Subject: electric actuators for flaps and hatches

We buy for a group of regional water utilities. They need an electric linear actuator, a motor-driven rod that pushes and pulls the ventilation flaps and access hatches of pumping stations. We expect to call off 3,000 a year. The purchase goes to public tender: samples are tested against each figure below, and any shortfall must be declared in the offer.

The rod travels 200 mm and works with 5000 N, pushing or pulling. It runs at 24 mm/s unloaded and completes a fully loaded stroke within 15 s, for up to 10 percent of the time. With the power off it must hold 5000 N. If a flap jams, our brackets must never see more than 8500 N. In a power cut, one fitter must be able to move the rod with common hand tools.

The unit hangs between two forks on 12 mm pins, 400 mm apart when closed, and swings as the flap opens. The forks are 30 mm wide at the moving end and 27 mm at the fixed end, and their floors lie 20 mm behind the pins. On some hatches the fixed pin is turned against the other, always by a multiple of 30 degrees. The body must pass through an opening of 165 by 85 mm. One person fits it overhead, so it may weigh 6.5 kg at most.

Our cabinets supply 24 V DC through a 15 A slow fuse. They swap the polarity to reverse the rod and short the two wires at rest. The rod must stop by itself at both ends. Our controllers count a two-channel 5 V pulse signal for position.

The units stand outdoors from −20 to +50 °C and are hosed down, so IP66 applies.

The work should suit a maker that casts and machines metal and cuts its own gears. It has no thread-rolling machine.

## Design

**What the flap asks of the drive**

There are three load cases: 5000 N moving in either direction, 5000 N standing without power, and a jam. The jam is the hardest, because a 24 V motor strong enough for the first case can push far beyond 8500 N when it stalls. Everything between the two pins must also survive the jam force.

**200 mm of stroke between pins 400 mm apart**

A motor in line with the screw gives the slimmest body. But thrust bearings, brake, nut, stroke and the two eyes already fill the 400 mm, and a 120 mm motor would come on top. So the motor lies beside the tube, 73.5 mm from the rod axis. Its 60 mm can then stays 43.5 mm from that axis, which leaves room for the tube, the shell's floor and the switch wires. The head becomes 148 by 76 mm.

**A fast screw that must not run back**

A single-start Tr18x4 screw looks attractive because it nearly holds itself. At 24 mm/s it needs a 10:1 train, and 5000 N then asks 8.3 Nm / (10 × 0.87) = 0.95 Nm of the motor, against a rating of 0.72 Nm. It also stops holding once the thread's friction falls below 0.08.

I take a two-start Tr18x8 in a bronze nut. At a friction of 0.10, 5000 N needs 5000 N × 8 mm × 0.267 = 10.7 Nm, plus 0.9 Nm of drag: 11.6 Nm. This thread runs back under load with 2.2 Nm, or 3.4 Nm once run in to a friction of 0.07, so it needs a brake.

The brake is a wrap spring in a fixed steel sleeve. Torque from the motor shrinks the spring and frees it; torque from the load spreads it against the sleeve. I estimate a grip of 6 Nm at a friction of 0.05, still to be tested.

**From 3600 rpm to 180 rpm**

24 mm/s on an 8 mm lead is 180 rpm. Three spur stages, 18:30, 12:36 and 12:48, give 20:1. Their centre distances of 19.2, 24 and 37.5 mm also bridge the offset to the motor. With 87 percent passed, the motor gives 11.6 / (20 × 0.87) = 0.67 Nm at full load and draws 0.67 / 0.061 + 0.5 = 11.4 A. Its rating corresponds to 5440 N, and still to 5030 N at a thread friction of 0.12.

The gears are case-hardened 16MnCr5. Their shafts run in flanged bronze bushes, two in the rear cover and two in a 5 mm steel motor plate. Two 4 mm dowels line up housing, plate and cover.

**Slipping before the brackets suffer**

Stalled at 34 A, the motor would drive the rod with about 16 kN. A current cut-off would have to ignore the same 34 A at every start. A mechanical clutch needs no such delay: six balls in the output gear are pressed into conical seats by two disc springs. It is set to 14.2 to 14.8 Nm, which is 6220 to 6510 N at the rod. A sticky start at a friction of 0.15 takes 13.8 Nm and still gets through. The brake sits between clutch and screw, so a slipping clutch does not drop the flap.

**Keeping the thrust out of the castings**

Bearings seated in the housing would send 5000 N through cast walls and cover screws. Instead, two opposed 12x32x10 angular-contact bearings sit inside the C45 rear mount that carries the pin. Pushing or pulling, the load runs from eye to rod, nut, screw, bearings, mount and pin; a pull also passes the lock nut and the bearing cap. Its narrowest section is the screw's 8.6 mm groove. The worst slip force, 7400 N as worked out below, and the lock nut's 7000 N of clamping give at most 14,400 N / 58 mm² = 248 MPa, against the 305 MPa at which normalised C45 yields; fatigue at the groove's notch is still to be worked out. In a push the 13.5 mm screw core buckles only at about 37 kN over 300 mm.

The mount has a hexagon and the cover a twelve-point seat, so the rear pin can be set in 30 degree steps.

**Rod, nut and tube**

The rod is 304 tube, 28 mm outside and 22 mm inside, so the screw fits within it. It is tightened onto four bronze lands of the nut. An acetal collar takes the nut's torque, but no thrust, to three splines in the tube: at slip, 13.9 Nm / 3 / 16.7 mm = 280 N a shoe, about 10 MPa.

**Stopping at both ends**

Only small signal switches fit beside the rod, and they cannot carry 11.4 A. A cam on the collar presses them at 0 and 200 mm. Each feeds a relay through a diode, so an open switch blocks one direction only. Hard stops follow 2.5 mm beyond, the outer one with a rubber buffer that yields 0.4 mm before steel meets steel.

Position sensors on the motor's tail would run on whenever the clutch slips. So a 32-pole ring is bonded round the clutch hub, past the balls, and two Hall sensors on the motor plate face it across 0.75 mm. They give 16 pulses a turn, or two a millimetre, on each channel; four poles would give only one in 4 mm. The relay board stands on the motor's tail with keyed plugs. The power and signal leads leave the nose through sealed strain reliefs; the switch wires run behind the motor plate, away from the gears.

**Water and frost**

Nitrile gaskets, 1.5 mm thick, are squeezed to 1.2 mm beside metal lands, so the screws clamp metal and the squeeze stays fixed. The cover screws lie inside the gasket's line and get bonded seals. A polyurethane double-lip seal wipes the rod. The acetal rod bush shrinks in frost and may lose its press fit, so its shoulder stands 0.1 mm from the tube's splines and cannot wander.

**How the pieces are made**

- At 3,000 a year, housing, cover and front cap are A380 die castings with draft. The cover's inner seats all face the joint and are cut in one set-up.
- The tube is a 6063 extrusion, so splines, screw lobes and switch channel come with the section.
- Screw, nut, rod, mount, mount nut, bearing cap, plug, eye, hubs, sleeves, rod bush and tip guide are turned. The thread is cut in fine passes and polished, because it cannot be rolled here.
- Gears are hobbed and hardened. The motor plate, eye shim and clutch pressure plate are cut from sheet.
- Collar and strain reliefs are moulded, gaskets and buffer die-cut, the brake spring coiled, the boards etched.
- Motor, encoder, bearings, bushes, balls, disc springs, switches, connectors, seals and fasteners are bought.

**Assembly and service**

Tube and brake sleeve are screwed to the housing first. The motor goes in from behind with its plate and board, all plugs already mated. Screw, nut and rod follow as one unit, then brake spring, clutch and gear shafts, bearings, mount and cover, and then the front cap. The leak-test port is closed last. The lock nut takes 12 Nm, more than the brake spring's tangs can stand, so the drive nut is first wound onto its inner stop, which holds the screw.

A plug in the cover opens the way to a 5 mm hexagon socket in the motor pinion. Removing the cover exposes the gears and clutch.

**Check against the brief**

- Stroke 200 mm, pins 400 mm apart: met.
- 5000 N both ways: met by calculation in the warm, not shown in the cold. The motor's rating leaves 9 percent to spare at an estimated friction of 0.10 and almost none at 0.12; to be tested in cold grease. If the friction proves higher, the motor must be a stronger one.
- 24 mm/s unloaded: not shown at 24 V in the warm, where the sum comes out even, without reserve for the motor's tolerance, and missed in the cold. With 1.35 A for the motor's own loss and the drag, (24 − 1.35 × 0.7) V / 0.061 = 378 rad/s, or 3600 rpm. The motor's least idle speed must be settled with its maker, and the rod's speed measured. Cold grease will slow it, to below 24 mm/s; by how much is to be tested. The buyer must say before the offer whether the figure also applies at −20 °C; if so, the motor needs a faster winding, at more current under load and at the start, and the fuse must be tried with it.
- Loaded stroke within 15 s: met by calculation. (24 − 11.4 × 0.7) V / 0.061 gives 2500 rpm, 16.7 mm/s and 12 s.
- 10 percent duty: the motor is rated for it; heating to be tested.
- Holding 5000 N: met by calculation, 6 Nm of grip against 3.4 Nm; to be tested.
- Brackets below 8500 N: met by calculation. A run-in thread at a friction of 0.07 raises the slip force to 13.9 Nm / (8 mm × 0.234) = 7400 N.
- Hand operation: met with a 5 mm hexagon key and about 0.7 Nm at 5000 N, but slow, with 2.5 turns a millimetre and 500 for the stroke.
- Forks: met. The holes are 12.1 mm for the 12 mm pins. Eye 28 mm, mount 25 mm, and their corners swing 17.5 mm from the pins. The mount nut leaves 15.5 mm in front of the fixed pin for the fork's arms.
- 30 degree steps: met; the step is set at assembly, before the cover is closed.
- Opening: met, 148 by 76 mm.
- Mass: estimated at 5.6 kg; to be weighed.
- Supply: met by calculation, 11.4 A loaded. Swapped polarity calls the other relay; shorted wires let both drop out, and the motor brakes through a resistor. Whether the slow fuse rides through the 34 A start is to be tested.
- Stopping at the ends: provided by the switches; run-on to be tested.
- Position signal: met by calculation. The clutch hub stands still when the clutch slips, so the count stays true, and the hub's play on the screw, 12 degrees either way, costs only 0.53 mm of travel at a reversal, about one pulse. The signal only counts, so the controller must run to an end of the travel at first start and after every power cut. Whether steel worn off the gears gathers on the ring and weakens the signal is to be tested.
- IP66 and −20 to +50 °C: to be tested.
- 3,000 a year: the processes are chosen for it. The extrusion, mouldings, gaskets, buffer, brake spring and boards lie outside the maker's own trades and need suppliers.

How a jam ends stays open. Nothing electronic in the unit ends a jam, so the clutch clicks until the operator lets go, the controller acts on the missing pulses or the motor's thermal cut-out opens. The buyer must be asked whether the controllers can cut the supply when the pulses stop, and the clutch's wear is to be tested. Protection of people is still missed: the rod drives the flap onto a person caught in it with up to 7400 N, and the brake holds it there after the motor stops. Before release, flaps and hatches within reach need a safety edge on which the controller backs the rod off, settled with the buyer and tried on both. The model doesn't have the changes named here yet: it still has the motor with its present winding, and it lacks a safety edge.

design.py (build123d, millimetres) builds the pieces and their assembly, and ends with product, the parts list, where each made piece names the folder of its shop programs. Its other words: bodies: what moves as one, the first standing still; joins: how the copies of a body hold; joints: a tree, each at 0 in the pose drawn; stops: copies that meet at the end of a range; couples: gears, screws, belts and cables; followers: pushed along until they touch; cables: drawn only; order: each copy with the way it comes from, and how far; show: about six seconds of the product at work; stands: false if it is held, hung or bolted down; mounted: what a wall, door or bench holds; carries: the load of its use; yearly: how many are made in a year; spec: the ratings, loads, sizes and flows of such a product; drives: what moves each axis; tools: tool points with their payload. Part 1 of 3:

FILE: design.py
"""Electric rod actuator 24 V, 5000 N, 24 mm/s, 200 mm stroke.

A motor beside the tube turns a lead screw through three spur stages, a ball clutch and a wrap-spring brake.
Each piece has its Z along the rod and its X toward the motor. A size named ..._AT is a distance from the cover's back face.
A turned piece is a table of steps: (diameter, from, to, chamfer at the start, chamfer at the end); a negative chamfer fills a corner.
"""
from functools import cache
from math import acos, asin, atan, atan2, ceil, cos, degrees, dist, hypot, pi, radians, sin, sqrt, tan

from build123d import *


def mirrored(half):
    """A whole outline from its half above the X axis."""
    return [*half, *[(x, -y) for x, y in reversed(half)]]


def polar(radius, angle):
    return (radius * cos(radians(angle)), radius * sin(radians(angle)))


# ---------------------------------------------------------------- ratings and main sizes
STROKE, FORCE, SPEED = 200, 5000, 24
AXIS_HEIGHT = 38
PIN_CENTRES, PIN_HOLE, PIN_MOUTH = 400, 12.1, 14  # for ISO 2341 clevis pins of 12
REAR_PIN_AT = -22
# Each gasket lies round a metal land as high as its fitted thickness. The M5 screws are tightened on that land with 4 Nm, 4 kN each;
# those of the cover have a bonded seal under the head, those of the cap a ring of sealant.
GASKET, GASKET_FITTED, GASKET_PLAY, SCREW_LAND = 1.5, 1.2, 0.15, 7
CLEAR = {3: 3.2, 4: 4.5, 5: 5.5}
PITCH = {3: 0.5, 4: 0.7, 5: 0.8, 6: 1}
DRILL_POINT = 140

# ---------------------------------------------------------------- gearing, 20 to 1
MOTOR_PINION, FIRST_WHEEL = (0.8, 18, 0), (0.8, 30, 0)  # module, teeth, shift
FIRST_PINION, SECOND_WHEEL = (1, 12, 0.4), (1, 36, -0.4)
SECOND_PINION, OUTPUT_GEAR = (1.25, 12, 0.4), (1.25, 48, -0.4)
BACKLASH = 0.05


def centres(pinion, wheel):
    return pinion[0] * (pinion[1] + wheel[1]) / 2


def tip_diameter(gear):
    return gear[0] * (gear[1] + 2 + 2 * gear[2])


def meshed(turn, gear, axis, mate, mate_axis):
    """The turn of a mate whose gap faces this gear's tooth."""
    way = degrees(atan2(mate_axis[1] - axis[1], mate_axis[0] - axis[0]))
    return way + 180 + 180 / mate[1] - (turn - way) * gear[1] / mate[1]


def apex(left, to_left, right, to_right):
    """The point below the X axis at given distances from two points on it."""
    along = (to_left**2 - to_right**2 + (right - left) ** 2) / (2 * (right - left))
    return (left + along, -sqrt(to_left**2 - along**2))


MOTOR_AXIS = (73.5, 0)
SECOND_AXIS = (centres(SECOND_PINION, OUTPUT_GEAR), 0)
FIRST_AXIS = apex(SECOND_AXIS[0], centres(FIRST_PINION, SECOND_WHEEL), MOTOR_AXIS[0], centres(MOTOR_PINION, FIRST_WHEEL))
GEAR_AXES = [FIRST_AXIS, SECOND_AXIS]
SECOND_TURN = meshed(0, OUTPUT_GEAR, (0, 0), SECOND_PINION, SECOND_AXIS)
FIRST_TURN = meshed(SECOND_TURN, SECOND_WHEEL, SECOND_AXIS, FIRST_PINION, FIRST_AXIS)
MOTOR_TURN = meshed(FIRST_TURN, FIRST_WHEEL, FIRST_AXIS, MOTOR_PINION, MOTOR_AXIS)

# ---------------------------------------------------------------- housing
HEAD = mirrored([(-37, 14), (-23, AXIS_HEIGHT), (97, AXIS_HEIGHT), (111, 14)])
HEAD_CORNER, HEAD_ROUND, DRAFT = 6, 3, 0.85
JOINT_AT, GEARBOX_FRONT_AT, GUSSET_AT, NOSE_RIM_AT, NOSE_AT, BROW_AT, NOSE_PAD_AT = 39, 69.5, 79.5, 219.5, 228.5, 229, 229.5
SHELL_FLOOR, SHELL_FLOOR_RISE, GUSSET_FOOT, TUBE_WAY = 23.5, 1.6, 13, 44
NOSE_PAD, NOSE_INSETS, NOSE_CORNER = 20, [29.5, 28, 29.5, 27.5] * 2, 3
BROW_WIDE, BROW_SIDE, BROW_ARC, BROW_BLEND = 32.5, 55, 90, 6  # the raised roof that carries the outlets
EAR_TIP, EAR_WIDE, EAR_HEEL, EAR_ROOT_AT, EAR_TIP_AT = 8.5, 31.5, 27, 210, 218.5
OUTLETS, OUTLET_RECESS, OUTLET_AT = [(40, 22.5), (40, -22.5)], 17.4, 220.5
OUTLET_HOLE, OUTLET_LEAD_IN, OUTLET_INSIDE_AT, OUTLET_FLANGE, OUTLET_KEY_PLAY = 15.2, 1.6, 213.5, (17, 3.5), 0.2
PORT, PORT_RECESS, PORT_INSIDE_AT = (37.5, 0), (11, 6), 216.5  # leak-test port
RIM_WALL, WALL, INNER_ROUND, CORE_ROUND, FLOOR_AT = 2.5, 3.3, 1, 0.8, 65
COVER_SCREWS = [(x, y) for y in (32.5, -32.5) for x in (-19.5, 52.5, 93.5)]
COVER_SCREW_WAYS = [120, 90, 60, -120, -90, -60]  # the way from each screw to the wall
SCREW_BOSS, COVER_TAP = 9, 11
PLATE_SCREWS = [(27, 30.5), (27, -30.5)]
PLATE_BOSS, PLATE_TAP = 8, 10
DOWELS, DOWEL, DOWEL_AT, DOWEL_BOSS = [(19.5, 28.5), (19.5, -28.5)], (4, 40), 30, 8
DOWEL_PAD = 3 * DOWEL[0]  # in the housing: 1.5 d from each dowel's centre to the edge, as in the motor plate
DOWEL_SLIP = DOWEL[0] + 0.05  # the dowels are pressed into the housing; plate and cover slide on them
WIRE_WAY, WIRE_WAY_D, WIRE_BUSH = (15.8, -8.6), 4.1, (3.2, 4, 8)
WIRE_SLIT = 3  # the limit plug goes through the sleeve's bore, and its wires are laid in sideways
SLEEVE_PEG, SLEEVE_PEG_D, SLEEVE_PEG_HOLE = (-22, 0), 5, 5.3  # keys the brake sleeve

# ---------------------------------------------------------------- rear cover
COVER_DEPTH = JOINT_AT - GASKET_FITTED
FACET_AT, FACET_INSET, FACET_BULGE, COVER_DRAFT = 27, 22.5, 1.1, 1.5
CROWN, CROWN_ROUND = mirrored([(-29.5, 11.5), (-16.5, 28.2), (38.5, 36.3), (59, 15)]), 2
SCREW_POCKET = 9.6
BONDED_SEAL = (5.7, 9, 1)  # under each cover screw: bore, outside, thickness
POCKET_AT = FACET_AT + BONDED_SEAL[2]
COVER_LAND_INSET, COVER_LAND_BLEND = 3.4, 2.6
COVER_WALL, COVER_BACK, BOSS_DRAFT, RIB, RIB_HEIGHT = 3, 3.5, 2, 2.5, 20
SEAT_AT, INDEX_AF, INDEX_DEPTH, INDEX_BOSS = 6, 36, 5, 47  # twelve-point seat: the mount is set in steps of 30 degrees
MOUNT_HOLE, MOUNT_SEAL, MOUNT_LEAD_IN, INDEX_LEAD_IN = 27, (32.4, 1.5), 0.5, 1.5
BUSH_BOSS, BUSH_BOSS_AT, BUSH_CORE = 16, 32, 9
PLUG_RECESS, PLUG_SEAL, PLUG_BOSS = (13.5, 1.5), (10.4, 3.7), (17, 10)
PLUG_MOUTH, PLUG_LEAD_IN = 11.2, 60  # the cone that draws the plug's O-ring in: diameter, included angle

# ---------------------------------------------------------------- outer tube and front cap
TUBE_AT, CAP_AT = GEARBOX_FRONT_AT + GASKET_FITTED, 345
TUBE_LENGTH = CAP_AT - GASKET_FITTED - TUBE_AT
LOBE_PITCH, LOBE, BEAD, BEAD_TOP, TUBE_ROUND = 32.5, 10.5, 2.8, 23, 0.6
TUBE_SCREWS = [(x * LOBE_PITCH / 2, y * LOBE_PITCH / 2) for x, y in ((1, 1), (-1, 1), (-1, -1), (1, -1))]
TUBE_FACES = mirrored([(-25, 4.3), (-23.2, 4.3), (-20.4, 2.3), (-18.2, 9.9), (-21.7, 8.6), (-23.3, 9.3), (-23.3, 12), (-19.5, 14),
                       (-13, 17.6), (-8.5, 20.5), (8.5, 20.5), (13, 17.6), (20, 15)])
TUBE_BORE, TUBE_TAP = 36, 14
SPLINES, SPLINE_WIDTH, SPLINE_TIP = (90, 180, 270), 5, 15.6
CHANNEL, CHANNEL_TOP, STRIP_SLOT = 20, 18.1, (1.4, 23.4)
CAP_SEAT, CAP_HEIGHT, CAP_CROWN, CAP_FALL, CAP_DRAFT = 9, 12.5, 36, 15, 1.5
CAP_BORE, CAP_BORE_DEPTH, CAP_MOUTH = 34, 11, 30
TUBE_LAND, TUBE_LAND_BLEND = 36.4, 4.2
ROD, ROD_BORE = 28, 22
ROD_BUSH_SEAT = 7
ROD_BUSH_SHOULDER = 0.1 - GASKET_FITTED  # the ends of the tube's splines back it, and keep bush and seal in their seat in the cold
ROD_BUSH_STEPS = [(31, -7, ROD_BUSH_SHOULDER, 0.4, 0), (CAP_BORE + 0.08, ROD_BUSH_SHOULDER, ROD_BUSH_SEAT, 0, 0.5)]
ROD_BUSH_BORES = [(ROD + 0.3, -7, ROD_BUSH_SEAT, 0.4, 0)]
SEAL_LIPS = ROD - 1.1  # both lips when free: 0.55 a side, against 0.2 that the rod can lie off centre

# ---------------------------------------------------------------- rear mount and thrust bearings
BEARING, BEARING_AT = (12, 32, 10), 11  # 7201 B
SHOULDER_AT = BEARING_AT + 2 * BEARING[2]
SUPPORT_WASHER = (12.1, 18, 1.2)  # DIN 988 SS: the inner ring wants an abutment of 16.2 or more
MOUNT_THREAD, CAP_THREAD, PLUG_THREAD = (27, 1.5), (38, 1.5), (10, 1)
MOUNT_NUT_AF, MOUNT_NUT_HEIGHT, MOUNT_NUT_BEVEL = 41, 6.5, 30
INDEX_END = SEAT_AT + INDEX_DEPTH + 1
MOUNT_STEPS = [(25, -35, -MOUNT_NUT_HEIGHT, 1, 0), (MOUNT_THREAD[0], -MOUNT_NUT_HEIGHT, 0.2, 1, 0), (24.8, 0.2, 2.4),
               (MOUNT_HOLE - 0.06, 2.4, SEAT_AT, MOUNT_LEAD_IN, 0), (40, SEAT_AT, 17, 0.5, 0), (35.8, 17, 20), (CAP_THREAD[0], 20, 29.5, 0, 1)]
MOUNT_BORES = [(20, -2.5, BEARING_AT - 1), (25, BEARING_AT - 1, BEARING_AT), (BEARING[1], BEARING_AT, 29.5, 0, 0.5)]
BEARING_CAP_STEPS = [(45, -10, 2.5, 0.5, 0.5)]
BEARING_CAP_BORES = [(CAP_THREAD[0], -10, -2.5, 0.3, 0), (38.4, -2.5, 0), (25, 0, 2.5)]
SPANNER_HOLE, SPANNER_HOLE_Z = 4.2, -6  # for a DIN 1810 B hook spanner
HEX_KEY = 5.05  # for an ISO 2936 key of 5
PLUG_STEPS = [(13, -2.2, 0, 0.4, 0), (8, 0, 2.1), (PLUG_THREAD[0], 2.1, 8, 0, 0.7)]
PLUG_SOCKET = (2.5, 3)  # depth of the hexagon and of its pilot hole

# ---------------------------------------------------------------- lead screw, nut and rod
# Screw, nut, gears and brake are packed with lithium-complex EP grease for life.
# Such a thread is rolled; here it is cut in fine passes and polished
LEAD, STARTS, FLANKS, GROOVE_TIP = 8, 2, 30, 1.45  # Tr18x8 (P4) to ISO 2904
SCREW_MAJOR, SCREW_ROOT, NUT_MINOR, NUT_ROOT = 18, 13.5, 14, 18.5
SHAFT, LOCK_THREAD, TIP_SCREW, TIP_TAP = 15, (10, 1), 6, 11  # the lock nut takes 12 Nm, 7 kN
BEARING_SEAT = BEARING[0] + 0.004  # k5
SHAFT_FROM, SHAFT_TO, THREAD_FROM, THREAD_TO, TIP_TO = SUPPORT_WASHER[2], 60, 65, 301, 311
SCREW_STEPS = [(LOCK_THREAD[0], -32.5, -19.8, 0.6, 0), (8.6, -19.8, -18.2), (BEARING_SEAT, -18.2, SHAFT_FROM - 1, 0.4, 0),
               (11.6, SHAFT_FROM - 1, SHAFT_FROM), (SHAFT - 0.03, SHAFT_FROM, SHAFT_TO, 0.15, 0),
               (13.2, SHAFT_TO, THREAD_FROM), (SCREW_MAJOR, THREAD_FROM, THREAD_TO, 0, 1), (10, THREAD_TO, TIP_TO, 0, 0.5)]
OVERRUN = 2.5  # from each end of the stroke to its hard stop
NUT_AT, NUT_BODY, COLLAR, ROD_THREAD = 94, 14, 3, (24, 1.5)
NUT_SEAT = NUT_BODY + COLLAR + 0.1  # the rod is tightened on four bronze lands that stand through the collar
NUT_LENGTH = SHOULDER_AT + THREAD_TO - OVERRUN - STROKE - NUT_AT
NUT_STEPS = [(34.5, 0, NUT_BODY, 0.5, 0.5), (ROD, NUT_BODY, NUT_SEAT), (21.8, NUT_SEAT, 19.5),
             (ROD_THREAD[0], 19.5, 29.5, 0, 1.1), (21.8, 29.5, NUT_LENGTH, 0, 0.4)]
NUT_FLAT, COLLAR_FLAT, SHOE_FLOOR, SHOE_SLOT, SHOE_ROUND = 12.4, 13.7, 12.4, 10, 2.8
SLIDE_PLAY, SEAT_PLAY = 0.2, 0.05
CAM_TOP, CAM_BACK, CAM_FACE, CAM_RISE = 16.3, -1.4, 2.4, 2.3
EYE_SHIM = (24.4, 27.8, 0.5)  # picked from 0.1 to 0.85 thick, so that the eye is tight when its hole lines up
ROD_AT, EYE_AT = NUT_AT + NUT_SEAT, 362
ROD_LENGTH = EYE_AT - EYE_SHIM[2] - ROD_AT
ROD_STEPS = [(ROD, 0, ROD_LENGTH, 0.2, 0.3)]
ROD_BORES = [(ROD_THREAD[0], 0, 14, 0.2, 0), (ROD_BORE, 14, ROD_LENGTH - 17),
             (ROD_THREAD[0], ROD_LENGTH - 17, ROD_LENGTH - 3.7), (24.4, ROD_LENGTH - 3.7, ROD_LENGTH, 0, 0.3)]
SET_SCREW_Z, SET_SCREW_WAY, SET_SCREW_DOG, DOG_HOLE = 16, 135, (2, 1), 2.1  # the dog's hole is drilled through the tightened rod
STOP_WASHER, BUFFER, END_WASHER = (10.5, 20, 2), (14, 20, 2), (6.4, 17, 3)  # bore, outside, length
STOP_SLEEVE, TIP_GUIDE = (10.1, BUFFER[0], 4), (14.1, 21.6, 3.8)  # the sleeve takes the stop's load past the buffer and the guide
STOP_FLANGE, BUFFER_TRAVEL = 2, 0.4  # the flange backs the buffer; after this travel the washer meets the sleeve's nose
STOP_SLEEVE_STEPS = [(STOP_SLEEVE[1], BUFFER_TRAVEL - BUFFER[2] - STOP_FLANGE, -STOP_FLANGE), (BUFFER[1], -STOP_FLANGE, 0),
                     (STOP_SLEEVE[1], 0, STOP_SLEEVE[2])]

# ---------------------------------------------------------------- front eye
EYE_HOLE_Z, EYE_TIP = REAR_PIN_AT + PIN_CENTRES - EYE_AT, 13.5
EYE_GROOVE, EYE_RECESS = (-3.6, -1.2), (18, 4.5)  # the recess clears the screw's tip
EYE_STEPS = [(ROD_THREAD[0], -14.5, EYE_GROOVE[0], 1, 0), (22, *EYE_GROOVE), (24.3, EYE_GROOVE[1], 0), (ROD, 0, EYE_HOLE_Z + EYE_TIP, 0.3, 3)]

# ---------------------------------------------------------------- motor, plate and gear shafts
MOTOR_AT, MOTOR_D, MOTOR_LENGTH, MOTOR_PILOT, MOTOR_SHAFT = 61, 60, 120, 22, (8, 25)
MOTOR_SCREWS = [(0, 22.5), (0, -22.5)]
TAIL_AT = MOTOR_AT + MOTOR_LENGTH
PLATE, PLATE_PLAY, PLATE_FOOT, PLATE_THROAT = 5, 0.3, 5, 57
PLATE_AT = MOTOR_AT - PLATE
BUSH, BUSH_FLANGE, END_PLAY = (8, 10, 4.5), (15, 1), 0.8
WHEEL_WIDTH, WHEEL_BORE, SECOND_WHEEL_AT, FIRST_WHEEL_AT = 7.5, 10, 34.5, 44.5
KEY, KEY_SINK, KEYWAY_TOP = (3, 6), 1.8, 6.4  # DIN 6885 A 3 x 3 x 6
GEAR_SHAFT_AT, JOURNAL = BUSH_BOSS_AT + BUSH_FLANGE[1] + END_PLAY / 2, 5.5
GEAR_SHAFT_SPAN = PLATE_AT - BUSH_BOSS_AT - 2 * BUSH_FLANGE[1] - END_PLAY
JOURNAL_D, WHEEL_SEAT = BUSH[0] - 0.03, WHEEL_BORE + 0.02
FIRST_TEETH = (0.8, FIRST_WHEEL_AT - GEAR_SHAFT_AT)
SECOND_TEETH = (SECOND_WHEEL_AT + WHEEL_WIDTH - GEAR_SHAFT_AT, GEAR_SHAFT_SPAN - 0.8)
FIRST_KEY_Z, SECOND_KEY_Z = FIRST_TEETH[1] + WHEEL_WIDTH / 2, SECOND_TEETH[0] - WHEEL_WIDTH / 2
GEAR_AT, GEAR_WIDTH = 43.5, 10
PINION_STEPS = [(12, -30, 0, 0.5, 0), (tip_diameter(MOTOR_PINION), 0, GEAR_WIDTH)]
PINION_BORE_DEPTH, PINION_PIN, PINION_PIN_Z, PINION_SOCKET, PINION_MOUTH = 21, (3, 12), -4, (7.5, 9.5), 9


def shaft_steps(pinion, teeth):
    return [(JOURNAL_D, -JOURNAL, 0, 0.5, 0), (WHEEL_SEAT, 0, teeth[0], 0.3, 0), (tip_diameter(pinion), *teeth),
            (WHEEL_SEAT, teeth[1], GEAR_SHAFT_SPAN, 0, 0.3), (JOURNAL_D, GEAR_SHAFT_SPAN, GEAR_SHAFT_SPAN + JOURNAL, 0, 0.5)]


# ---------------------------------------------------------------- ball clutch
SLIP_TORQUE = (14200, 14800)  # N mm, least and most; set by the nut, and checked as thrust on the test stand
BALL, BALLS, BALL_CIRCLE, BALL_POCKET, BALL_AT = 6, 6, 31, 6.1, 51.7
DETENT, DETENT_MOUTH = 3.5, 4.6  # the balls sit on the flanks of 90 degree cones
BALL_PLACES = [polar(BALL_CIRCLE / 2, k * 360 / BALLS) for k in range(BALLS)]
DETENT_FACE = BALL_AT + BALL / sqrt(2) - DETENT_MOUTH / 2 - SHOULDER_AT
CLUTCH_THREAD, GEAR_BORE, GEAR_RECESS = (20, 1), 20, (42, 5.3)
PRESSURE_PLATE = (20.3, 40, 2)
DISC_SPRING, DISC_FITTED = (20.4, 40, 1), 1.85  # DIN 2093 C 40, 2.3 high when free: 710 N, set by the nut
PRESSURE_PLATE_AT = BALL_AT - BALL / 2 - PRESSURE_PLATE[2]
CLUTCH_NUT = (32, 7.7)
CLAW_D, SPRING_SHOULDER, CLAW_FROM, CLAW_ROOT, CLAW_TO, CLAW_ROUND = 22.4, 26.6, 27, 28.1, 51.3, 1.5
# The thread runs out into the gear's seat, with no relief: the disc springs are guided over the balls' whole lift.
CLUTCH_STEPS = [(18.5, SHAFT_FROM + 0.1, 2.5, 0.4, 0), (CLUTCH_THREAD[0], 2.5, 13.5, 0.75, 0), (GEAR_BORE - 0.04, 13.5, DETENT_FACE),
                (40, DETENT_FACE, CLAW_FROM, 0.3, 0.3), (SPRING_SHOULDER, CLAW_FROM, CLAW_ROOT), (CLAW_D, CLAW_ROOT, CLAW_TO)]
CLUTCH_BORES = [(SHAFT, CLUTCH_STEPS[0][1], CLAW_TO, 0.4, 0)]
OUTPUT_BORES = [(GEAR_RECESS[0], 0, GEAR_RECESS[1], 0.5, -0.8), (GEAR_BORE, GEAR_RECESS[1], GEAR_WIDTH, 0.3, 0.3)]
WHEEL_BORES = [(WHEEL_BORE, 0, WHEEL_WIDTH, 0.4, 0.4)]

# ---------------------------------------------------------------- wrap-spring brake, greased for life
SLEEVE, DRUM, SLEEVE_FLANGE = 31, 28, (55, 2)
SLEEVE_ENDS, SLEEVE_SLOT = (-6.2, 18), 4.8  # the slot clears the wire bush
SLEEVE_STEPS = [(SLEEVE, SLEEVE_ENDS[0], -SLEEVE_FLANGE[1], 0.2, -0.35), (SLEEVE_FLANGE[0], -SLEEVE_FLANGE[1], 0, 0.3, 0.3),
                (SLEEVE - 0.05, 0, SLEEVE_ENDS[1], -0.35, 0.5)]
SLEEVE_BORES = [(DRUM, *SLEEVE_ENDS, 0.6, 0.3)]
# Square wire, 0.3 larger than the drum when free: it drags with 0.6 Nm, and grips with 6 Nm at a friction of 0.05 and 17 Nm at 0.07.
# 5000 N turns the screw back with 2.2 Nm, or 3.4 Nm once it has run in. That is 560 MPa in a tang's bend, which yields at 8.8 Nm.
WIRE, COILS, COIL_PITCH, TANG_BEND, TANG, TANG_WAY, SPRING_AT = 2.5, 7, 2.68, 2.5, 2.1, 45, 60.55
COIL_OVERSIZE = 0.3
BRAKE_PLAY = 1
DOG_WAY, DOG_PLAY = 143, 12  # degrees; with this play the load can't carry a claw round to the free tang, even with a worn spring
BRAKE_HUB_AT, LUG_LENGTH, BRAKE_PIN, BRAKE_PIN_Z = 82.5, 23.2, (5, 26), 4.5
SHORT_CLAW, LONG_CLAW_PLAY = 7, 15  # the short claw drives both ways; the long one only reaches the far tang, and keeps more degrees off the dog
DRIVE_NOTCH, NOTCH_ROUND, TANG_NOTCH = 9, 2, 3  # in the brake hub: depth and root radius for the short claw, depth for the near tang
BRAKE_HUB_LENGTH = NUT_AT - OVERRUN - BRAKE_HUB_AT
BRAKE_HUB_STEPS = [(CLAW_D, -LUG_LENGTH, 0), (SPRING_SHOULDER, 0, BRAKE_HUB_LENGTH, 0, 0.5)]
BRAKE_HUB_BORES = [(SHAFT, -LUG_LENGTH, BRAKE_HUB_LENGTH, 0, 0.4)]

# ---------------------------------------------------------------- cables and strain reliefs
CABLE, POWER_CABLE, POWER_RELIEF = 7.5, 105.5, (28, 7)  # relief: plain length, number of ribs
SIGNAL_CABLE, SIGNAL_RELIEF = 96.5, (21.5, 6)  # the encoder's lead, behind the tube
RELIEF_D, RELIEF_TIP, RELIEF_CORE, RELIEF_GROOVE, RELIEF_PITCH, RELIEF_WEB = 15, 10.5, 9.5, 1.6, 4, 2
RELIEF_FLATS, RELIEF_DENT = 13, (9.5, 6, 2)  # on the power lead; the finger dent's place, radius and depth
# Each lead is drawn through its outlet from inside, until its keyed flange seats and its barb snaps out.
RELIEF_SHANK, BARB, BARB_LENGTH, RELIEF_SEAL = OUTLET_AT - OUTLET_INSIDE_AT, 16.2, 2.5, (12, -4.9, -2.2)
RELIEF_FOOT = -RELIEF_SHANK - OUTLET_FLANGE[1]

# ---------------------------------------------------------------- boards, switches and encoder
BOARD, BOARD_MIDDLE, BOARD_ROUND, SPACER = (62, 46, 1.6), -7, 3, 10
BOARD_AT = TAIL_AT + SPACER
BOARD_SCREWS = [(x, y) for x in (-15, 15) for y in (-18.5, 18.5)]
SUPPLY_SOCKET, MOTOR_SOCKET, LIMIT_SOCKET = (13, -7, 180), (17, 6, 90), (-33.5, -8, 90)  # x, y, turn
POWER_PINS, POWER_PIN_HOLE, POWER_SOCKET_HEIGHT, POWER_PLUG_HEIGHT = 5, 1.8, 10, 6  # XT30
LIMIT_PINS, LIMIT_PLUG_TOP = 2, 8  # JST PH
SHROUD, PLUG_DEPTH, PLUG_GRIP = 0.6, 4.5, 0.04
STRIP, STRIP_FACE, STRIP_AT = (272.8, 23, 1), 16.9, TUBE_AT + 0.15
STRIP_PADS = [(15, -7.2), (18.5, -5.3), (22, -3.4)]  # past the brake sleeve, and 1.9 from the channel's lip
SWITCH, SWITCH_SIDE, PLUNGER = (8.2, 6.5, 2.7), 3, (4.4, 1.6)
PLUNGER_OPENS, PLUNGER_TRAVEL, PLUNGER_SPARE = 0.5, 1.5, 0.5
TRIP = (1.5, 1.6)  # how far short of the top of the cam's rear and front ramp a contact opens
SWITCHES_AT = [NUT_AT + COLLAR - TRIP[0], NUT_AT + NUT_BODY + STROKE + TRIP[1]]
ENCODER_RING, ENCODER_RING_AT, ENCODER_POLES = (40.1, 46, 4), 53.9, 32  # round the clutch hub's flange: it stands still when the clutch slips
HALL_ANGLE = 540 / ENCODER_POLES  # a pole and a half between the two sensors: their signals are in quadrature
HALL_SENSOR, HALL_RADIUS, HALL_WAY = (1.5, 4, 6.5), 24.5, 14  # they stand in the motor plate's throat, clear of the limit wires
ENCODER_BOARD, ENCODER_MIDDLE, ENCODER_SCREWS = (21.5, 18, 1), (31.75, 5), [(32, 11), (39, 11)]
ENCODER_SHELL, ENCODER_SOCKET_HEIGHT, ENCODER_PLUG_HEIGHT = (7.5, 3.7), 6, 1.5  # JST ZH, for 26 AWG
ENCODER_SOCKET = Plane((36.5, 1, ENCODER_BOARD[2]), x_dir=(0, 1, 0), z_dir=(0, 0, 1))


# ================================================================ sketches
def lean(height, angle):
    return height * tan(radians(angle))


def inset(points, by):
    """A clockwise outline with its sides moved inward, all alike or each by its own amount."""
    lines = []
    for (ax, ay), (bx, by_), d in zip(points, points[1:] + points[:1], by if isinstance(by, list) else [by] * len(points)):
        length = hypot(bx - ax, by_ - ay)
        nx, ny = (by_ - ay) / length, (ax - bx) / length
        lines.append((nx, ny, nx * ax + ny * ay + d))
    return [((c * e - b * f) / (a * e - b * d), (a * f - c * d) / (a * e - b * d)) for (a, b, c), (d, e, f) in zip(lines[-1:] + lines, lines)]


def polygon(points, plane=Plane.XY, radius=0):
    area = sum(a[0] * b[1] - a[1] * b[0] for a, b in zip(points, points[1:] + points[:1]))
    with BuildSketch(plane) as sketch:
        Polygon(*(points if area > 0 else points[::-1]), align=None)
        if radius:
            fillet(sketch.vertices(), radius)
    return sketch.sketch


def level(z):
    return Plane.XY.offset(z)


def corners(sketch):
    """The vertices of a sketch where its outline has a kink."""
    found = []
    for vertex in sketch.vertices():
        ways = [edge % end for edge in sketch.edges() for end in (0, 1) if (edge @ end - Vector(vertex)).length < 1e-4]
        if ways[0].cross(ways[1]).length > 0.02:
            found.append(vertex)
    return found


def ridges(part):
    """The sharp outside edges of a solid."""
    solid, sides, found = part.solid(), {}, []
    for face in solid.faces():
        for edge in face.edges():
            sides.setdefault(edge, []).append(face.normal_at(edge @ 0.5))
    for edge, normals in sides.items():
        if normals[0].dot(normals[-1]) < 0.8 and not solid.is_inside(edge @ 0.5 + (normals[0] - normals[-1]).normalized() * 0.03):
            found.append(edge)
    return found


def tongue(place, way, width, z=0, reach=12):
    """A round-ended pad from a screw's place out through the wall."""
    with BuildSketch(level(z)) as sketch:
        with Locations(Vector(place) + Vector(polar(reach / 2, way))):
            SlotCenterToCenter(reach, width, rotation=way)
    return sketch.sketch


def discs(places, diameter, z=0):
    with BuildSketch(level(z)) as sketch:
        with Locations(*places):
            Circle(diameter / 2)
    return sketch.sketch


def contour(steps, inside=False):
    """The (diameter, z) corners along a table of steps."""
    points, way = [], 2 if inside else -2
    for d, start, end, *edges in steps:
        first, last = edges or (0, 0)
        for point in ((d + way * first, start), (d, start + abs(first)), (d, end - abs(last)), (d + way * last, end)):
            if not points or dist(point, points[-1]) > 1e-6:
                points.append(point)
    return points


def section(steps, bores=()):
    """The half section of a turned piece."""
    inner = contour(bores, inside=True) or [(0, steps[0][1]), (0, steps[-1][2])]
    return polygon([(d / 2, z) for d, z in contour(steps) + inner[::-1]], Plane.XZ)


def bore_section(bores):
    side = [(d / 2, z) for d, z in contour(bores, inside=True)]
    return polygon([(0, side[0][1]), *side, (0, side[-1][1])], Plane.XZ)


def drilled(diameter, depth, mouth=0, thread=None):
    """A drilled hole down from the origin, with its point, a chamfer at the mouth and a thread (diameter, depth)."""
    top = (thread[0] if thread else diameter) / 2
    points = [(0, 0), *([(top + mouth, 0)] if mouth else []), (top, -mouth)]
    points += [(top, -thread[1]), (diameter / 2, -thread[1])] if thread else []
    with BuildPart() as hole:
        revolve(polygon([*points, (diameter / 2, -depth), (0, -depth - lean(diameter / 2, 90 - DRILL_POINT / 2))], Plane.XZ), Axis.Z)
    return hole.part


def tapped(size, depth):
    return drilled(size - PITCH[size], depth + 3 * PITCH[size], thread=(size, depth))


def teeth_sketch(gear, z):
    """Involute teeth of 20 degrees with round roots; a tooth lies on the X axis."""
    module, count, shift = gear
    pressure, pitch = radians(20), module * count / 2
    base, tip, root = pitch * cos(pressure), tip_diameter(gear) / 2, pitch - module * (1.25 - shift)
    at_base = (pi / 2 + 2 * shift * tan(pressure) - BACKLASH / module) / count + tan(pressure) - pressure
    form = max(base, root + 0.35 * module)
    flank = [(r, degrees(at_base - tan(acos(base / r)) + acos(base / r))) for r in (form + (tip - form) * k / 4 for k in range(5))]
    foot = min(flank[0][1] + degrees(0.3 * module / root), 170 / count)
    knee = (root + 0.1 * module, flank[0][1] + 0.3 * (foot - flank[0][1]))
    with BuildLine() as tooth:
        for side in (-1, 1):
            Spline(*[polar(r, side * a) for r, a in flank])
            ThreePointArc(*[polar(r, side * a) for r, a in (flank[0], knee, (root, foot))])
        ThreePointArc(*[polar(tip, side * flank[-1][1]) for side in (-1, 0, 1)])
        ThreePointArc(*[polar(root, a) for a in (foot, 180 / count, 360 / count - foot)])
    with BuildSketch(level(z)) as sketch:
        make_face([edge.rotate(Axis.Z, k * 360 / count) for k in range(count) for edge in tooth.edges()])
    return sketch.sketch


def hexagon(across_flats, z=0, turn=0):
    with BuildSketch(level(z)) as sketch:
        RegularPolygon(across_flats / 2, 6, major_radius=False, rotation=turn)
    return sketch.sketch


def make_ring(bore, outside, height):
    with BuildPart() as ring:
        revolve(section([(outside, 0, height)], [(bore, 0, height)]), Axis.Z)
    return ring.part


def make_turned(steps, bores=()):
    with BuildPart() as piece:
        revolve(section(steps, bores), Axis.Z)
    return piece.part


# ================================================================ housing
def head_at(z, wall=0):
    return inset(HEAD, wall + lean(z - JOINT_AT, DRAFT))


def brow_at(y):
    """Where the brow's flank lies, so far from the middle."""
    rim = head_at(NOSE_RIM_AT)[1][1]
    return BROW_AT - (y - NOSE_PAD / 2) * (NOSE_AT - NOSE_RIM_AT) / (rim - NOSE_PAD / 2)


def tube_land(more=0, z=0):
    """The metal on which an end of the tube is screwed down: a disc with an arm under each screw."""
    with BuildSketch(level(z)) as sketch:
        Circle(TUBE_LAND / 2 + more)
        for way in (45, -45):
            SlotCenterToCenter(LOBE_PITCH * sqrt(2), SCREW_LAND + 2 * more, rotation=way)
        fillet(corners(sketch), TUBE_LAND_BLEND - more)
    return sketch.sketch


def wire_slit(width, z=0):
    return tongue(WIRE_WAY, degrees(atan2(-WIRE_WAY[1], -WIRE_WAY[0])), width, z)


def tube_way():
    """The tube's way between the gussets and the saddle ears, seen along X."""
    half = [(TUBE_WAY / 2 - 0.2, GEARBOX_FRONT_AT), (TUBE_WAY / 2, GUSSET_AT), (TUBE_WAY / 2, EAR_ROOT_AT - 2), (TUBE_WAY / 2 + 0.4, NOSE_PAD_AT)]
    return polygon([*half, *[(-y, z) for y, z in reversed(half)]], Plane.YZ)


@cache
def housing_skin():
    under_shell = [(SHELL_FLOOR, GUSSET_AT), (SHELL_FLOOR + SHELL_FLOOR_RISE, NOSE_PAD_AT), (-50, NOSE_PAD_AT), (-50, GEARBOX_FRONT_AT)]
    inner = TUBE_WAY / 2 - 1
    ear = [(inner, EAR_ROOT_AT), (EAR_HEEL, EAR_ROOT_AT), (EAR_WIDE, EAR_TIP_AT - 0.5), (EAR_WIDE, brow_at(EAR_WIDE)), (inner, brow_at(inner))]
    roof = mirrored([(NOSE_RIM_AT - 2, BROW_WIDE + 1), (brow_at(BROW_WIDE + 1), BROW_WIDE + 1), (BROW_AT, NOSE_PAD / 2)])
    with BuildPart() as way:
        extrude(polygon([(SHELL_FLOOR - 0.2, GEARBOX_FRONT_AT), *under_shell], Plane.XZ), TUBE_WAY, both=True)
        extrude(tube_way(), TUBE_WAY, both=True, mode=Mode.INTERSECT)
    with BuildPart() as saddle:
        extrude(polygon(ear, Plane.YZ.offset(EAR_TIP)), SHELL_FLOOR + WALL - EAR_TIP)
        split(bisect_by=Plane((EAR_TIP, 0, EAR_TIP_AT), z_dir=(EAR_TIP_AT - EAR_ROOT_AT, 0, SHELL_FLOOR - EAR_TIP)))
    with BuildPart() as brow:
        extrude(polygon([(y, z) for z, y in roof], Plane.YZ), MOTOR_AXIS[0])
        fillet(brow.edges().filter_by(Axis.X).group_by(Axis.Z)[-1], BROW_BLEND)
        with BuildSketch(level(NOSE_RIM_AT - 2)):
            with BuildLine():
                foot = SHELL_FLOOR + SHELL_FLOOR_RISE + 0.5
                sides = Polyline((BROW_SIDE, BROW_WIDE), (foot, BROW_WIDE), (foot, -BROW_WIDE), (BROW_SIDE, -BROW_WIDE))
                top = Line((MOTOR_AXIS[0] - 1, NOSE_PAD / 2 - 1), (MOTOR_AXIS[0] - 1, 1 - NOSE_PAD / 2))
                RadiusArc(top @ 0, sides @ 0, -BROW_ARC)
                RadiusArc(top @ 1, sides @ 1, BROW_ARC)
            make_face()
        extrude(amount=NOSE_PAD, dir=(0, 0, 1), mode=Mode.INTERSECT)
    with BuildPart() as skin:
        loft([polygon(HEAD, level(JOINT_AT), HEAD_CORNER), polygon(head_at(NOSE_RIM_AT), level(NOSE_RIM_AT), HEAD_CORNER),
              polygon(inset(HEAD, NOSE_INSETS), level(NOSE_AT), NOSE_CORNER)], ruled=True)
        extrude(polygon([(GUSSET_FOOT, GEARBOX_FRONT_AT), *under_shell], Plane.XZ), 50, both=True, mode=Mode.SUBTRACT)
        walls = [f for f in skin.faces() if f.bounding_box().min.Z < JOINT_AT + 1 < f.center().Z]
        fillet([e for e in skin.edges() if e.center().Z > JOINT_AT + 1 and sum(e in f.edges() for f in walls) == 1], HEAD_ROUND)
        add(brow.part)
        add(saddle.part)
        mirror(saddle.part, Plane.XZ)
        add(way.part, mode=Mode.SUBTRACT)
        extrude(discs([MOTOR_AXIS], NOSE_PAD + 1, NOSE_PAD_AT), -2, taper=-10)
        extrude(tube_land(z=GEARBOX_FRONT_AT), GASKET_FITTED)
    return skin.part


def room_section(z, wall, pads=False, shell=False):
    """The room inside the housing at one level: in the rim, between the plate's pads, or in the motor shell."""
    growth = lean(z - JOINT_AT, DRAFT)
    with BuildSketch(level(z)) as sketch:
        add(polygon(head_at(z, wall)))
        for place, way in zip(COVER_SCREWS, COVER_SCREW_WAYS):
            with Locations(Pos(*place) * Rot(0, 0, way)):
                Circle(SCREW_BOSS / 2 + growth, mode=Mode.SUBTRACT)
        if pads:
            first, (last, y) = DOWELS[0][0], PLATE_SCREWS[0]
            spread = 2 * lean(z - MOTOR_AT, DRAFT)
            with Locations(((first + last) / 2, y + 5), ((first + last) / 2, -y - 5)):
                RectangleRounded(last - first + PLATE_BOSS + spread, 10 + PLATE_BOSS + spread, HEAD_ROUND, mode=Mode.SUBTRACT)
        if shell:
            with Locations((SHELL_FLOOR + RIM_WALL + lean(z - FLOOR_AT, DRAFT), 0)):
                Rectangle(100, 100, align=(Align.MAX, Align.CENTER), mode=Mode.SUBTRACT)
        elif pads:
            for place, way in zip(DOWELS, (90, -90)):
                add(tongue(place, way, DOWEL_PAD + spread), mode=Mode.SUBTRACT)
        fillet([v for v in corners(sketch) if shell or not DOWELS[0][0] < v.X < PLATE_SCREWS[0][0]], INNER_ROUND)
    return sketch.sketch


def outlet_boss():
    """The seat of a lead's flange, with a wall on two sides for the flange's square corner."""
    (x, y), (flange, depth) = OUTLETS[0], OUTLET_FLANGE
    inner = flange / 2 + OUTLET_KEY_PLAY
    with BuildPart() as boss:
        with BuildSketch(level(OUTLET_INSIDE_AT - depth)), Locations((x + inner + RIM_WALL, y - inner - RIM_WALL)):
            RectangleRounded(2 * flange, 2 * flange, HEAD_ROUND, align=(Align.MAX, Align.MIN))
        extrude(amount=NOSE_AT - OUTLET_INSIDE_AT + depth, taper=-3)
        with BuildSketch(level(OUTLET_INSIDE_AT)), Locations((x + inner, y - inner)):
            RectangleRounded(3 * flange, 3 * flange, INNER_ROUND, align=(Align.MAX, Align.MIN))
        extrude(amount=-depth, taper=-3, mode=Mode.SUBTRACT)
    return boss.part


@cache
def housing_room():
    with BuildPart() as shell:
        loft([room_section(z, WALL, True, True) for z in (FLOOR_AT, NOSE_AT - WALL)], ruled=True)
        rim, tip = head_at(NOSE_RIM_AT), inset(HEAD, NOSE_INSETS)
        for k in range(1, 6):
            a, b, c = Vector(*rim[k], NOSE_RIM_AT - WALL), Vector(*rim[k + 1], NOSE_RIM_AT - WALL), Vector(*tip[k], NOSE_AT - WALL)
            split(bisect_by=Plane(a, z_dir=(b - a).cross(c - a)))
        extrude(tongue(PORT, 180, PORT_RECESS[0] + 4, PORT_INSIDE_AT), NOSE_AT - PORT_INSIDE_AT, taper=-3, mode=Mode.SUBTRACT)
        add(outlet_boss(), mode=Mode.SUBTRACT)
        mirror(outlet_boss(), Plane.XZ, mode=Mode.SUBTRACT)
        # lead-ins for the leads' O-rings
        with Locations(*[(*p, OUTLET_INSIDE_AT) for p in OUTLETS]):
            Cone(OUTLET_HOLE / 2 + 0.4, OUTLET_HOLE / 2 - 0.4, OUTLET_LEAD_IN, align=(Align.CENTER, Align.CENTER, Align.MIN))
    with BuildPart() as room:
        loft([room_section(z, RIM_WALL) for z in (JOINT_AT - 1, MOTOR_AT)], ruled=True)
        loft([room_section(z, WALL, True) for z in (MOTOR_AT, FLOOR_AT)], ruled=True)
        add(shell.part)
        floor = room.edges().filter_by(Plane.XY).filter_by_position(Axis.Z, FLOOR_AT - 0.1, FLOOR_AT + 0.1)
        fillet([e for e in floor if e.center().X < SHELL_FLOOR], CORE_ROUND)
        extrude(discs([SLEEVE_PEG], SLEEVE_PEG_D, FLOOR_AT), -SLEEVE_FLANGE[1], taper=3, mode=Mode.SUBTRACT)
        extrude(wire_slit(WIRE_SLIT, FLOOR_AT), TUBE_AT - FLOOR_AT, taper=3)
    return room.part


def make_housing():
    floor = TUBE_AT - FLOOR_AT
    with BuildPart() as housing:
        add(housing_skin())
        add(housing_room(), mode=Mode.SUBTRACT)
        with Locations(Pos(0, 0, FLOOR_AT) * Rot(180, 0, 0)):
            CounterSinkHole(SLEEVE / 2, SLEEVE / 2 + 0.4, floor, 90)
        extrude(discs(TUBE_SCREWS, CLEAR[5], FLOOR_AT), floor, mode=Mode.SUBTRACT)
        extrude(discs([WIRE_WAY], WIRE_WAY_D, FLOOR_AT), floor, mode=Mode.SUBTRACT)
        with Locations(*[(*p, JOINT_AT) for p in COVER_SCREWS]):
            add(tapped(5, COVER_TAP), rotation=(180, 0, 0), mode=Mode.SUBTRACT)
        with Locations(*[(*p, MOTOR_AT) for p in PLATE_SCREWS]):
            add(tapped(4, PLATE_TAP), rotation=(180, 0, 0), mode=Mode.SUBTRACT)
        with Locations(*[(*p, MOTOR_AT) for p in DOWELS]):
            add(drilled(DOWEL[0], DOWEL_AT + DOWEL[1] - MOTOR_AT + 0.5, 0.3), rotation=(180, 0, 0), mode=Mode.SUBTRACT)
        extrude(discs(OUTLETS, OUTLET_HOLE, OUTLET_AT), OUTLET_INSIDE_AT - OUTLET_AT, mode=Mode.SUBTRACT)
        extrude(discs(OUTLETS, OUTLET_RECESS, OUTLET_AT), BROW_AT - OUTLET_AT, mode=Mode.SUBTRACT)
        extrude(discs([PORT], 5, BROW_AT), PORT_INSIDE_AT - BROW_AT, mode=Mode.SUBTRACT)
        extrude(discs([PORT], PORT_RECESS[0], BROW_AT), -PORT_RECESS[1], mode=Mode.SUBTRACT)
    return housing.part


# ================================================================ rear cover
@cache
def cover_skin():
    with BuildPart() as crown:
        extrude(polygon(CROWN, radius=HEAD_CORNER), FACET_AT + 1, taper=-COVER_DRAFT)
        fillet(crown.edges().group_by(Axis.Z)[0], CROWN_ROUND)
    with BuildPart() as skin:
        band = lean(JOINT_AT - FACET_AT, COVER_DRAFT)
        rows = ((0, FACET_INSET), (FACET_AT / 2, (FACET_INSET + band) / 2 - FACET_BULGE), (FACET_AT, band), (JOINT_AT, 0))
        outlines = [polygon(inset(HEAD, by), level(z), HEAD_CORNER) for z, by in rows]
        loft(outlines[:3])
        loft(outlines[2:], ruled=True)
        for place, way in zip(COVER_SCREWS, COVER_SCREW_WAYS):
            extrude(tongue(place, way, SCREW_POCKET, POCKET_AT), -19, taper=-BOSS_DRAFT, mode=Mode.SUBTRACT)
        add(crown.part)
    return skin.part


@cache
def cover_room():
    facet_wall = COVER_WALL * hypot(FACET_AT, FACET_INSET) / FACET_AT
    foot = (FACET_INSET - FACET_BULGE / 2) * (1 - COVER_BACK / FACET_AT) + facet_wall
    rows = ((COVER_BACK, foot), (FACET_AT + 1, COVER_WALL + 0.4), (JOINT_AT + 1, COVER_WALL - 0.2))
    index_top = SEAT_AT + INDEX_DEPTH
    with BuildPart() as room:
        loft([polygon(inset(HEAD, by), level(z), INNER_ROUND) for z, by in rows], ruled=True)
        extrude(polygon(inset(CROWN, COVER_WALL), level(COVER_BACK), HEAD_ROUND), FACET_AT - 1, taper=-COVER_DRAFT)
        # bosses round the screws and their pockets, and for the dowels
        for place, way in zip(COVER_SCREWS, COVER_SCREW_WAYS):
            extrude(tongue(place, way, SCREW_POCKET + 2 * RIM_WALL, POCKET_AT + RIM_WALL), -POCKET_AT, taper=-BOSS_DRAFT, mode=Mode.SUBTRACT)
            extrude(tongue(place, way, SCREW_BOSS, JOINT_AT + 2), FACET_AT - JOINT_AT - 2, taper=-3, mode=Mode.SUBTRACT)
        for place, way in zip(DOWELS, (100, -100)):
            extrude(tongue(place, way, DOWEL_BOSS, JOINT_AT + 2), -JOINT_AT, taper=-COVER_DRAFT, mode=Mode.SUBTRACT)
        # bosses for the mount, the bushes and the plug, tied by ribs
        extrude(discs([(0, 0)], INDEX_BOSS, index_top), -index_top, taper=-3, mode=Mode.SUBTRACT)
        extrude(discs(GEAR_AXES, BUSH_BOSS, BUSH_BOSS_AT), -BUSH_BOSS_AT, taper=-COVER_DRAFT, mode=Mode.SUBTRACT)
        extrude(discs([MOTOR_AXIS], *PLUG_BOSS), -PLUG_BOSS[1], taper=-3, mode=Mode.SUBTRACT)
        to_first = degrees(atan2(FIRST_AXIS[1], FIRST_AXIS[0] - SECOND_AXIS[0]))
        for way, reach in ((100, 36), (-100, 36), (to_first, centres(FIRST_PINION, SECOND_WHEEL))):
            extrude(tongue(SECOND_AXIS, way, RIB, RIB_HEIGHT, reach), -RIB_HEIGHT, taper=-BOSS_DRAFT, mode=Mode.SUBTRACT)
        extrude(discs(GEAR_AXES, BUSH_CORE, BUSH_BOSS_AT), SEAT_AT - BUSH_BOSS_AT, taper=BOSS_DRAFT)
        fillet([e for e in ridges(room) if e.center().Z < COVER_DEPTH], CORE_ROUND)
        for turn in (0, 30):
            extrude(hexagon(INDEX_AF + 0.3, SEAT_AT, turn), INDEX_DEPTH + 1, taper=-3)
        with Locations((0, 0, index_top - INDEX_LEAD_IN)):
            Cone(INDEX_AF / 2 + 0.7, INDEX_AF / 2 + 0.7 + 2 * INDEX_LEAD_IN, 2 * INDEX_LEAD_IN, align=(Align.CENTER, Align.CENTER, Align.MIN))
    return room.part


def cover_land(more=0, z=0):
    """What stands inside the gasket. Round each screw it meets the housing's boss."""
    with BuildSketch(level(z)) as sketch:
        add(polygon(inset(HEAD, COVER_LAND_INSET - more)))
        add(discs(COVER_SCREWS, SCREW_LAND + 2 * more))
        fillet(corners(sketch), COVER_LAND_BLEND - more)
    return sketch.sketch


def make_rear_cover():
    with BuildPart() as cover:
        add(cover_skin())
        add(cover_room(), mode=Mode.SUBTRACT)
        with BuildSketch(level(COVER_DEPTH)):
            add(polygon(inset(HEAD, -1)))
            add(cover_land(), mode=Mode.SUBTRACT)
        extrude(amount=GASKET, mode=Mode.SUBTRACT)
        extrude(discs(COVER_SCREWS, CLEAR[5], POCKET_AT), COVER_DEPTH, mode=Mode.SUBTRACT)
        extrude(discs([(0, 0)], MOUNT_SEAL[0], SEAT_AT), -MOUNT_SEAL[1], mode=Mode.SUBTRACT)
        with Locations((0, 0, SEAT_AT - MOUNT_SEAL[1])):
            CounterSinkHole(MOUNT_HOLE / 2, MOUNT_HOLE / 2 + MOUNT_LEAD_IN, SEAT_AT, 90)
        with Locations(*[(*p, BUSH_BOSS_AT) for p in GEAR_AXES]):
            CounterSinkHole(BUSH[1] / 2, BUSH[1] / 2 + 0.3, BUSH[2] + 1, 90)
        with Locations(*[(*p, JOINT_AT) for p in DOWELS]):
            add(drilled(DOWEL_SLIP, JOINT_AT - DOWEL_AT + 1.5, 0.5), mode=Mode.SUBTRACT)
        for diameter, depth in (PLUG_RECESS, PLUG_SEAL, (PLUG_THREAD[0], PLUG_BOSS[1])):
            extrude(discs([MOTOR_AXIS], diameter), depth, mode=Mode.SUBTRACT)
        with Locations(Pos(*MOTOR_AXIS, PLUG_RECESS[1]) * Rot(180, 0, 0)):
            CounterSinkHole(PLUG_SEAL[0] / 2, PLUG_MOUTH / 2, PLUG_SEAL[1] - PLUG_RECESS[1], PLUG_LEAD_IN)
    return cover.part


def make_cover_gasket():
    with BuildPart() as gasket:
        extrude(polygon(HEAD, radius=HEAD_CORNER), GASKET)
        extrude(cover_land(GASKET_PLAY), GASKET, mode=Mode.SUBTRACT)
    return gasket.part


# ================================================================ outer tube and front cap
@cache
def tube_outline(less=0, z=0):
    """Flat sides, four screw lobes, two beads toward the motor and two dovetail grooves away from it."""
    with BuildSketch(level(z)) as sketch:
        add(polygon(inset(TUBE_FACES, less)))
        add(discs(TUBE_SCREWS, LOBE - 2 * less))
        add(discs([(BEAD_TOP - BEAD / 2, side * LOBE_PITCH / 2) for side in (1, -1)], BEAD - 2 * less))
        fillet(corners(sketch), TUBE_ROUND)
    return sketch.sketch

def tube_section():
    with BuildSketch() as bore:
        Circle(TUBE_BORE / 2)
        with Locations((CHANNEL_TOP, 0)):
            Rectangle(10, CHANNEL, align=(Align.MAX, Align.CENTER))
            Rectangle(*STRIP_SLOT, align=(Align.MAX, Align.CENTER))
        for way in SPLINES:
            with Locations(Rot(0, 0, way) * Pos(SPLINE_TIP, 0)):
                Rectangle(5, SPLINE_WIDTH, align=(Align.MIN, Align.CENTER), mode=Mode.SUBTRACT)
        fillet(corners(bore), 0.4)
    with BuildSketch() as sketch:
        add(tube_outline())
        add(bore.sketch, mode=Mode.SUBTRACT)
        add(discs(TUBE_SCREWS, 5 - PITCH[5]), mode=Mode.SUBTRACT)
    return sketch.sketch


def make_outer_tube():
    with BuildPart() as tube:
        extrude(tube_section(), TUBE_LENGTH)
        extrude(discs(TUBE_SCREWS, 5), TUBE_TAP, mode=Mode.SUBTRACT)
        extrude(discs(TUBE_SCREWS, 5, TUBE_LENGTH), -TUBE_TAP, mode=Mode.SUBTRACT)
    return tube.part


def make_tube_gasket():
    with BuildPart() as gasket:
        extrude(tube_outline(), GASKET)
        extrude(tube_land(GASKET_PLAY), GASKET, mode=Mode.SUBTRACT)
        extrude(wire_slit(WIRE_WAY_D + 2 * GASKET_PLAY), GASKET, mode=Mode.SUBTRACT)
    return gasket.part


@cache
def cap_skin():
    with BuildPart() as skin:
        loft([tube_outline(lean(z, CAP_DRAFT), z) for z in (0, CAP_HEIGHT + 1)], ruled=True)
        dome = [(0, 0), (CAP_CROWN, 0), (CAP_CROWN, CAP_HEIGHT - lean(CAP_CROWN / 2, CAP_FALL)), (CAP_CROWN / 2, CAP_HEIGHT), (0, CAP_HEIGHT)]
        revolve(polygon(dome, Plane.XZ), Axis.Z, mode=Mode.INTERSECT)
        with BuildSketch(level(CAP_SEAT)):
            with GridLocations(LOBE_PITCH + SCREW_POCKET, LOBE_PITCH + SCREW_POCKET, 2, 2):
                RectangleRounded(2 * SCREW_POCKET, 2 * SCREW_POCKET, SCREW_POCKET / 2)
        extrude(amount=CAP_HEIGHT, taper=-3, mode=Mode.SUBTRACT)
    return skin.part


def make_front_cap():
    with BuildPart() as cap:
        add(cap_skin())
        extrude(tube_land(), -GASKET_FITTED)
        with Locations(Pos(0, 0, -GASKET_FITTED) * Rot(180, 0, 0)):
            CounterSinkHole(CAP_BORE / 2, CAP_BORE / 2 + 0.4, GASKET_FITTED + CAP_BORE_DEPTH, 90)
        Hole(CAP_MOUTH / 2)
        with Locations(*TUBE_SCREWS):
            Hole(CLEAR[5] / 2)
    return cap.part


def make_rod_bush():
    return make_turned(ROD_BUSH_STEPS, ROD_BUSH_BORES)


# ================================================================ mounts
def pin_hole(diameter, z):
    """The half section of a countersunk hole across a round bar."""
    r, edge = diameter / 2, (PIN_MOUTH - PIN_HOLE) / 2
    side = [(r + 1, z), (r + 1, z + PIN_MOUTH / 2 + 1), (r - edge, z + PIN_HOLE / 2)]
    return polygon([*side, *[(-x, h) for x, h in reversed(side)]], Plane.XZ)


def make_rear_mount():
    with BuildPart() as mount:
        revolve(section(MOUNT_STEPS), Axis.Z)
        revolve(bore_section(MOUNT_BORES), Axis.Z, mode=Mode.SUBTRACT)
        with BuildSketch(level(SEAT_AT)):
            Circle(INDEX_AF)
            add(hexagon(INDEX_AF), mode=Mode.SUBTRACT)
        extrude(amount=INDEX_END - SEAT_AT, mode=Mode.SUBTRACT)
        revolve(pin_hole(MOUNT_STEPS[0][0], REAR_PIN_AT), Axis((0, 0, REAR_PIN_AT), (1, 0, 0)), mode=Mode.SUBTRACT)
    return mount.part


def nut_section(bore, across_flats, height):
    flat, corner = across_flats / 2 - 0.3, across_flats / sqrt(3) + 0.1
    bevel = lean(corner - flat, MOUNT_NUT_BEVEL)
    return [(bore / 2, 0), (flat, 0), (corner, bevel), (corner, height - bevel), (flat, height), (bore / 2, height)]


def make_nut(bore, across_flats, height):
    with BuildPart() as nut:
        extrude(hexagon(across_flats), height)
        revolve(polygon(nut_section(bore, across_flats, height), Plane.XZ), Axis.Z, mode=Mode.INTERSECT)
    return nut.part


def make_mount_nut():
    return make_nut(MOUNT_THREAD[0], MOUNT_NUT_AF, MOUNT_NUT_HEIGHT)


def make_bearing_cap():
    with BuildPart() as cap:
        revolve(section(BEARING_CAP_STEPS, BEARING_CAP_BORES), Axis.Z)
        with Locations((0, 0, SPANNER_HOLE_Z)):
            Cylinder(SPANNER_HOLE / 2, 2 * CAP_THREAD[0], rotation=(90, 0, 0), mode=Mode.SUBTRACT)
    return cap.part


def make_front_eye():
    with BuildPart() as eye:
        revolve(section(EYE_STEPS), Axis.Z)
        extrude(discs([(0, 0)], EYE_RECESS[0], EYE_STEPS[0][1]), EYE_RECESS[1], mode=Mode.SUBTRACT)
        revolve(pin_hole(ROD, EYE_HOLE_Z), Axis((0, 0, EYE_HOLE_Z), (1, 0, 0)), mode=Mode.SUBTRACT)
    return eye.part


def make_eye_shim():
    return make_ring(*EYE_SHIM)


def make_drive_plug():
    face = PLUG_STEPS[0][1]
    with BuildPart() as plug:
        revolve(section(PLUG_STEPS), Axis.Z)
        with Locations((0, 0, face)):
            add(drilled(5, PLUG_SOCKET[1]), rotation=(180, 0, 0), mode=Mode.SUBTRACT)
        extrude(hexagon(HEX_KEY, face), PLUG_SOCKET[0], mode=Mode.SUBTRACT)
    return plug.part


# ================================================================ screw, nut and rod
def thread_groove(root, crest):
    """One turn of a trapezoidal groove, from its root diameter out past its crest."""
    r0, r1 = root / 2, crest / 2 + (0.2 if crest > root else -0.2)
    w0, w1 = GROOVE_TIP / 2, GROOVE_TIP / 2 + lean(abs(r1 - r0), FLANKS / 2)
    with BuildLine() as path:
        Helix(LEAD, LEAD, r0)
    with BuildPart() as groove:
        sweep(polygon([(r0, -w0), (r1, -w1), (r1, w1), (r0, w0)], Plane.XZ), path.line, is_frenet=True)
    return groove.part


def groove_places(start, end):
    pitch = LEAD / STARTS
    return [(0, 0, start + k * pitch) for k in range(-STARTS, ceil((end - start) / pitch) + 1)]


def make_lead_screw():
    with BuildPart() as screw:
        revolve(section(SCREW_STEPS[-2:-1]), Axis.Z)
        with Locations(*groove_places(THREAD_FROM, THREAD_TO)):
            add(thread_groove(SCREW_ROOT, SCREW_MAJOR), clean=False, mode=Mode.SUBTRACT)
        revolve(section(SCREW_STEPS[:-2]), Axis.Z, clean=False)
        revolve(section(SCREW_STEPS[-1:]), Axis.Z, clean=False)
        with Locations((0, 0, TIP_TO)):
            add(tapped(TIP_SCREW, TIP_TAP), clean=False, mode=Mode.SUBTRACT)
        with Locations((0, 0, BRAKE_HUB_AT + BRAKE_PIN_Z - SHOULDER_AT)):
            Cylinder(BRAKE_PIN[0] / 2, BRAKE_PIN[1], rotation=(90, 0, 0), mode=Mode.SUBTRACT)
    return screw.part


def shoe_slots(play=0):
    with BuildSketch() as sketch:
        for way in SPLINES:
            with Locations(Rot(0, 0, way) * Pos(SHOE_FLOOR + play, 0)):
                RectangleRounded(12, SHOE_SLOT - 2 * play, SHOE_ROUND, align=(Align.MIN, Align.CENTER))
    return sketch.sketch


def make_drive_nut():
    with BuildPart() as nut:
        revolve(section(NUT_STEPS, [(NUT_MINOR, 0, NUT_LENGTH)]), Axis.Z)
        extrude(shoe_slots(), NUT_SEAT, mode=Mode.SUBTRACT)
        split(bisect_by=Plane.YZ.offset(NUT_FLAT), keep=Keep.BOTTOM)
        with Locations(Rot(0, 0, SET_SCREW_WAY) * Pos(NUT_STEPS[-1][0] / 2, 0, NUT_SEAT + SET_SCREW_Z) * Rot(0, 90, 0)):
            add(drilled(DOG_HOLE, SET_SCREW_DOG[1]), mode=Mode.SUBTRACT)
        with Locations(*groove_places(0, NUT_LENGTH)):
            add(thread_groove(NUT_ROOT, NUT_MINOR), mode=Mode.SUBTRACT)
    return nut.part
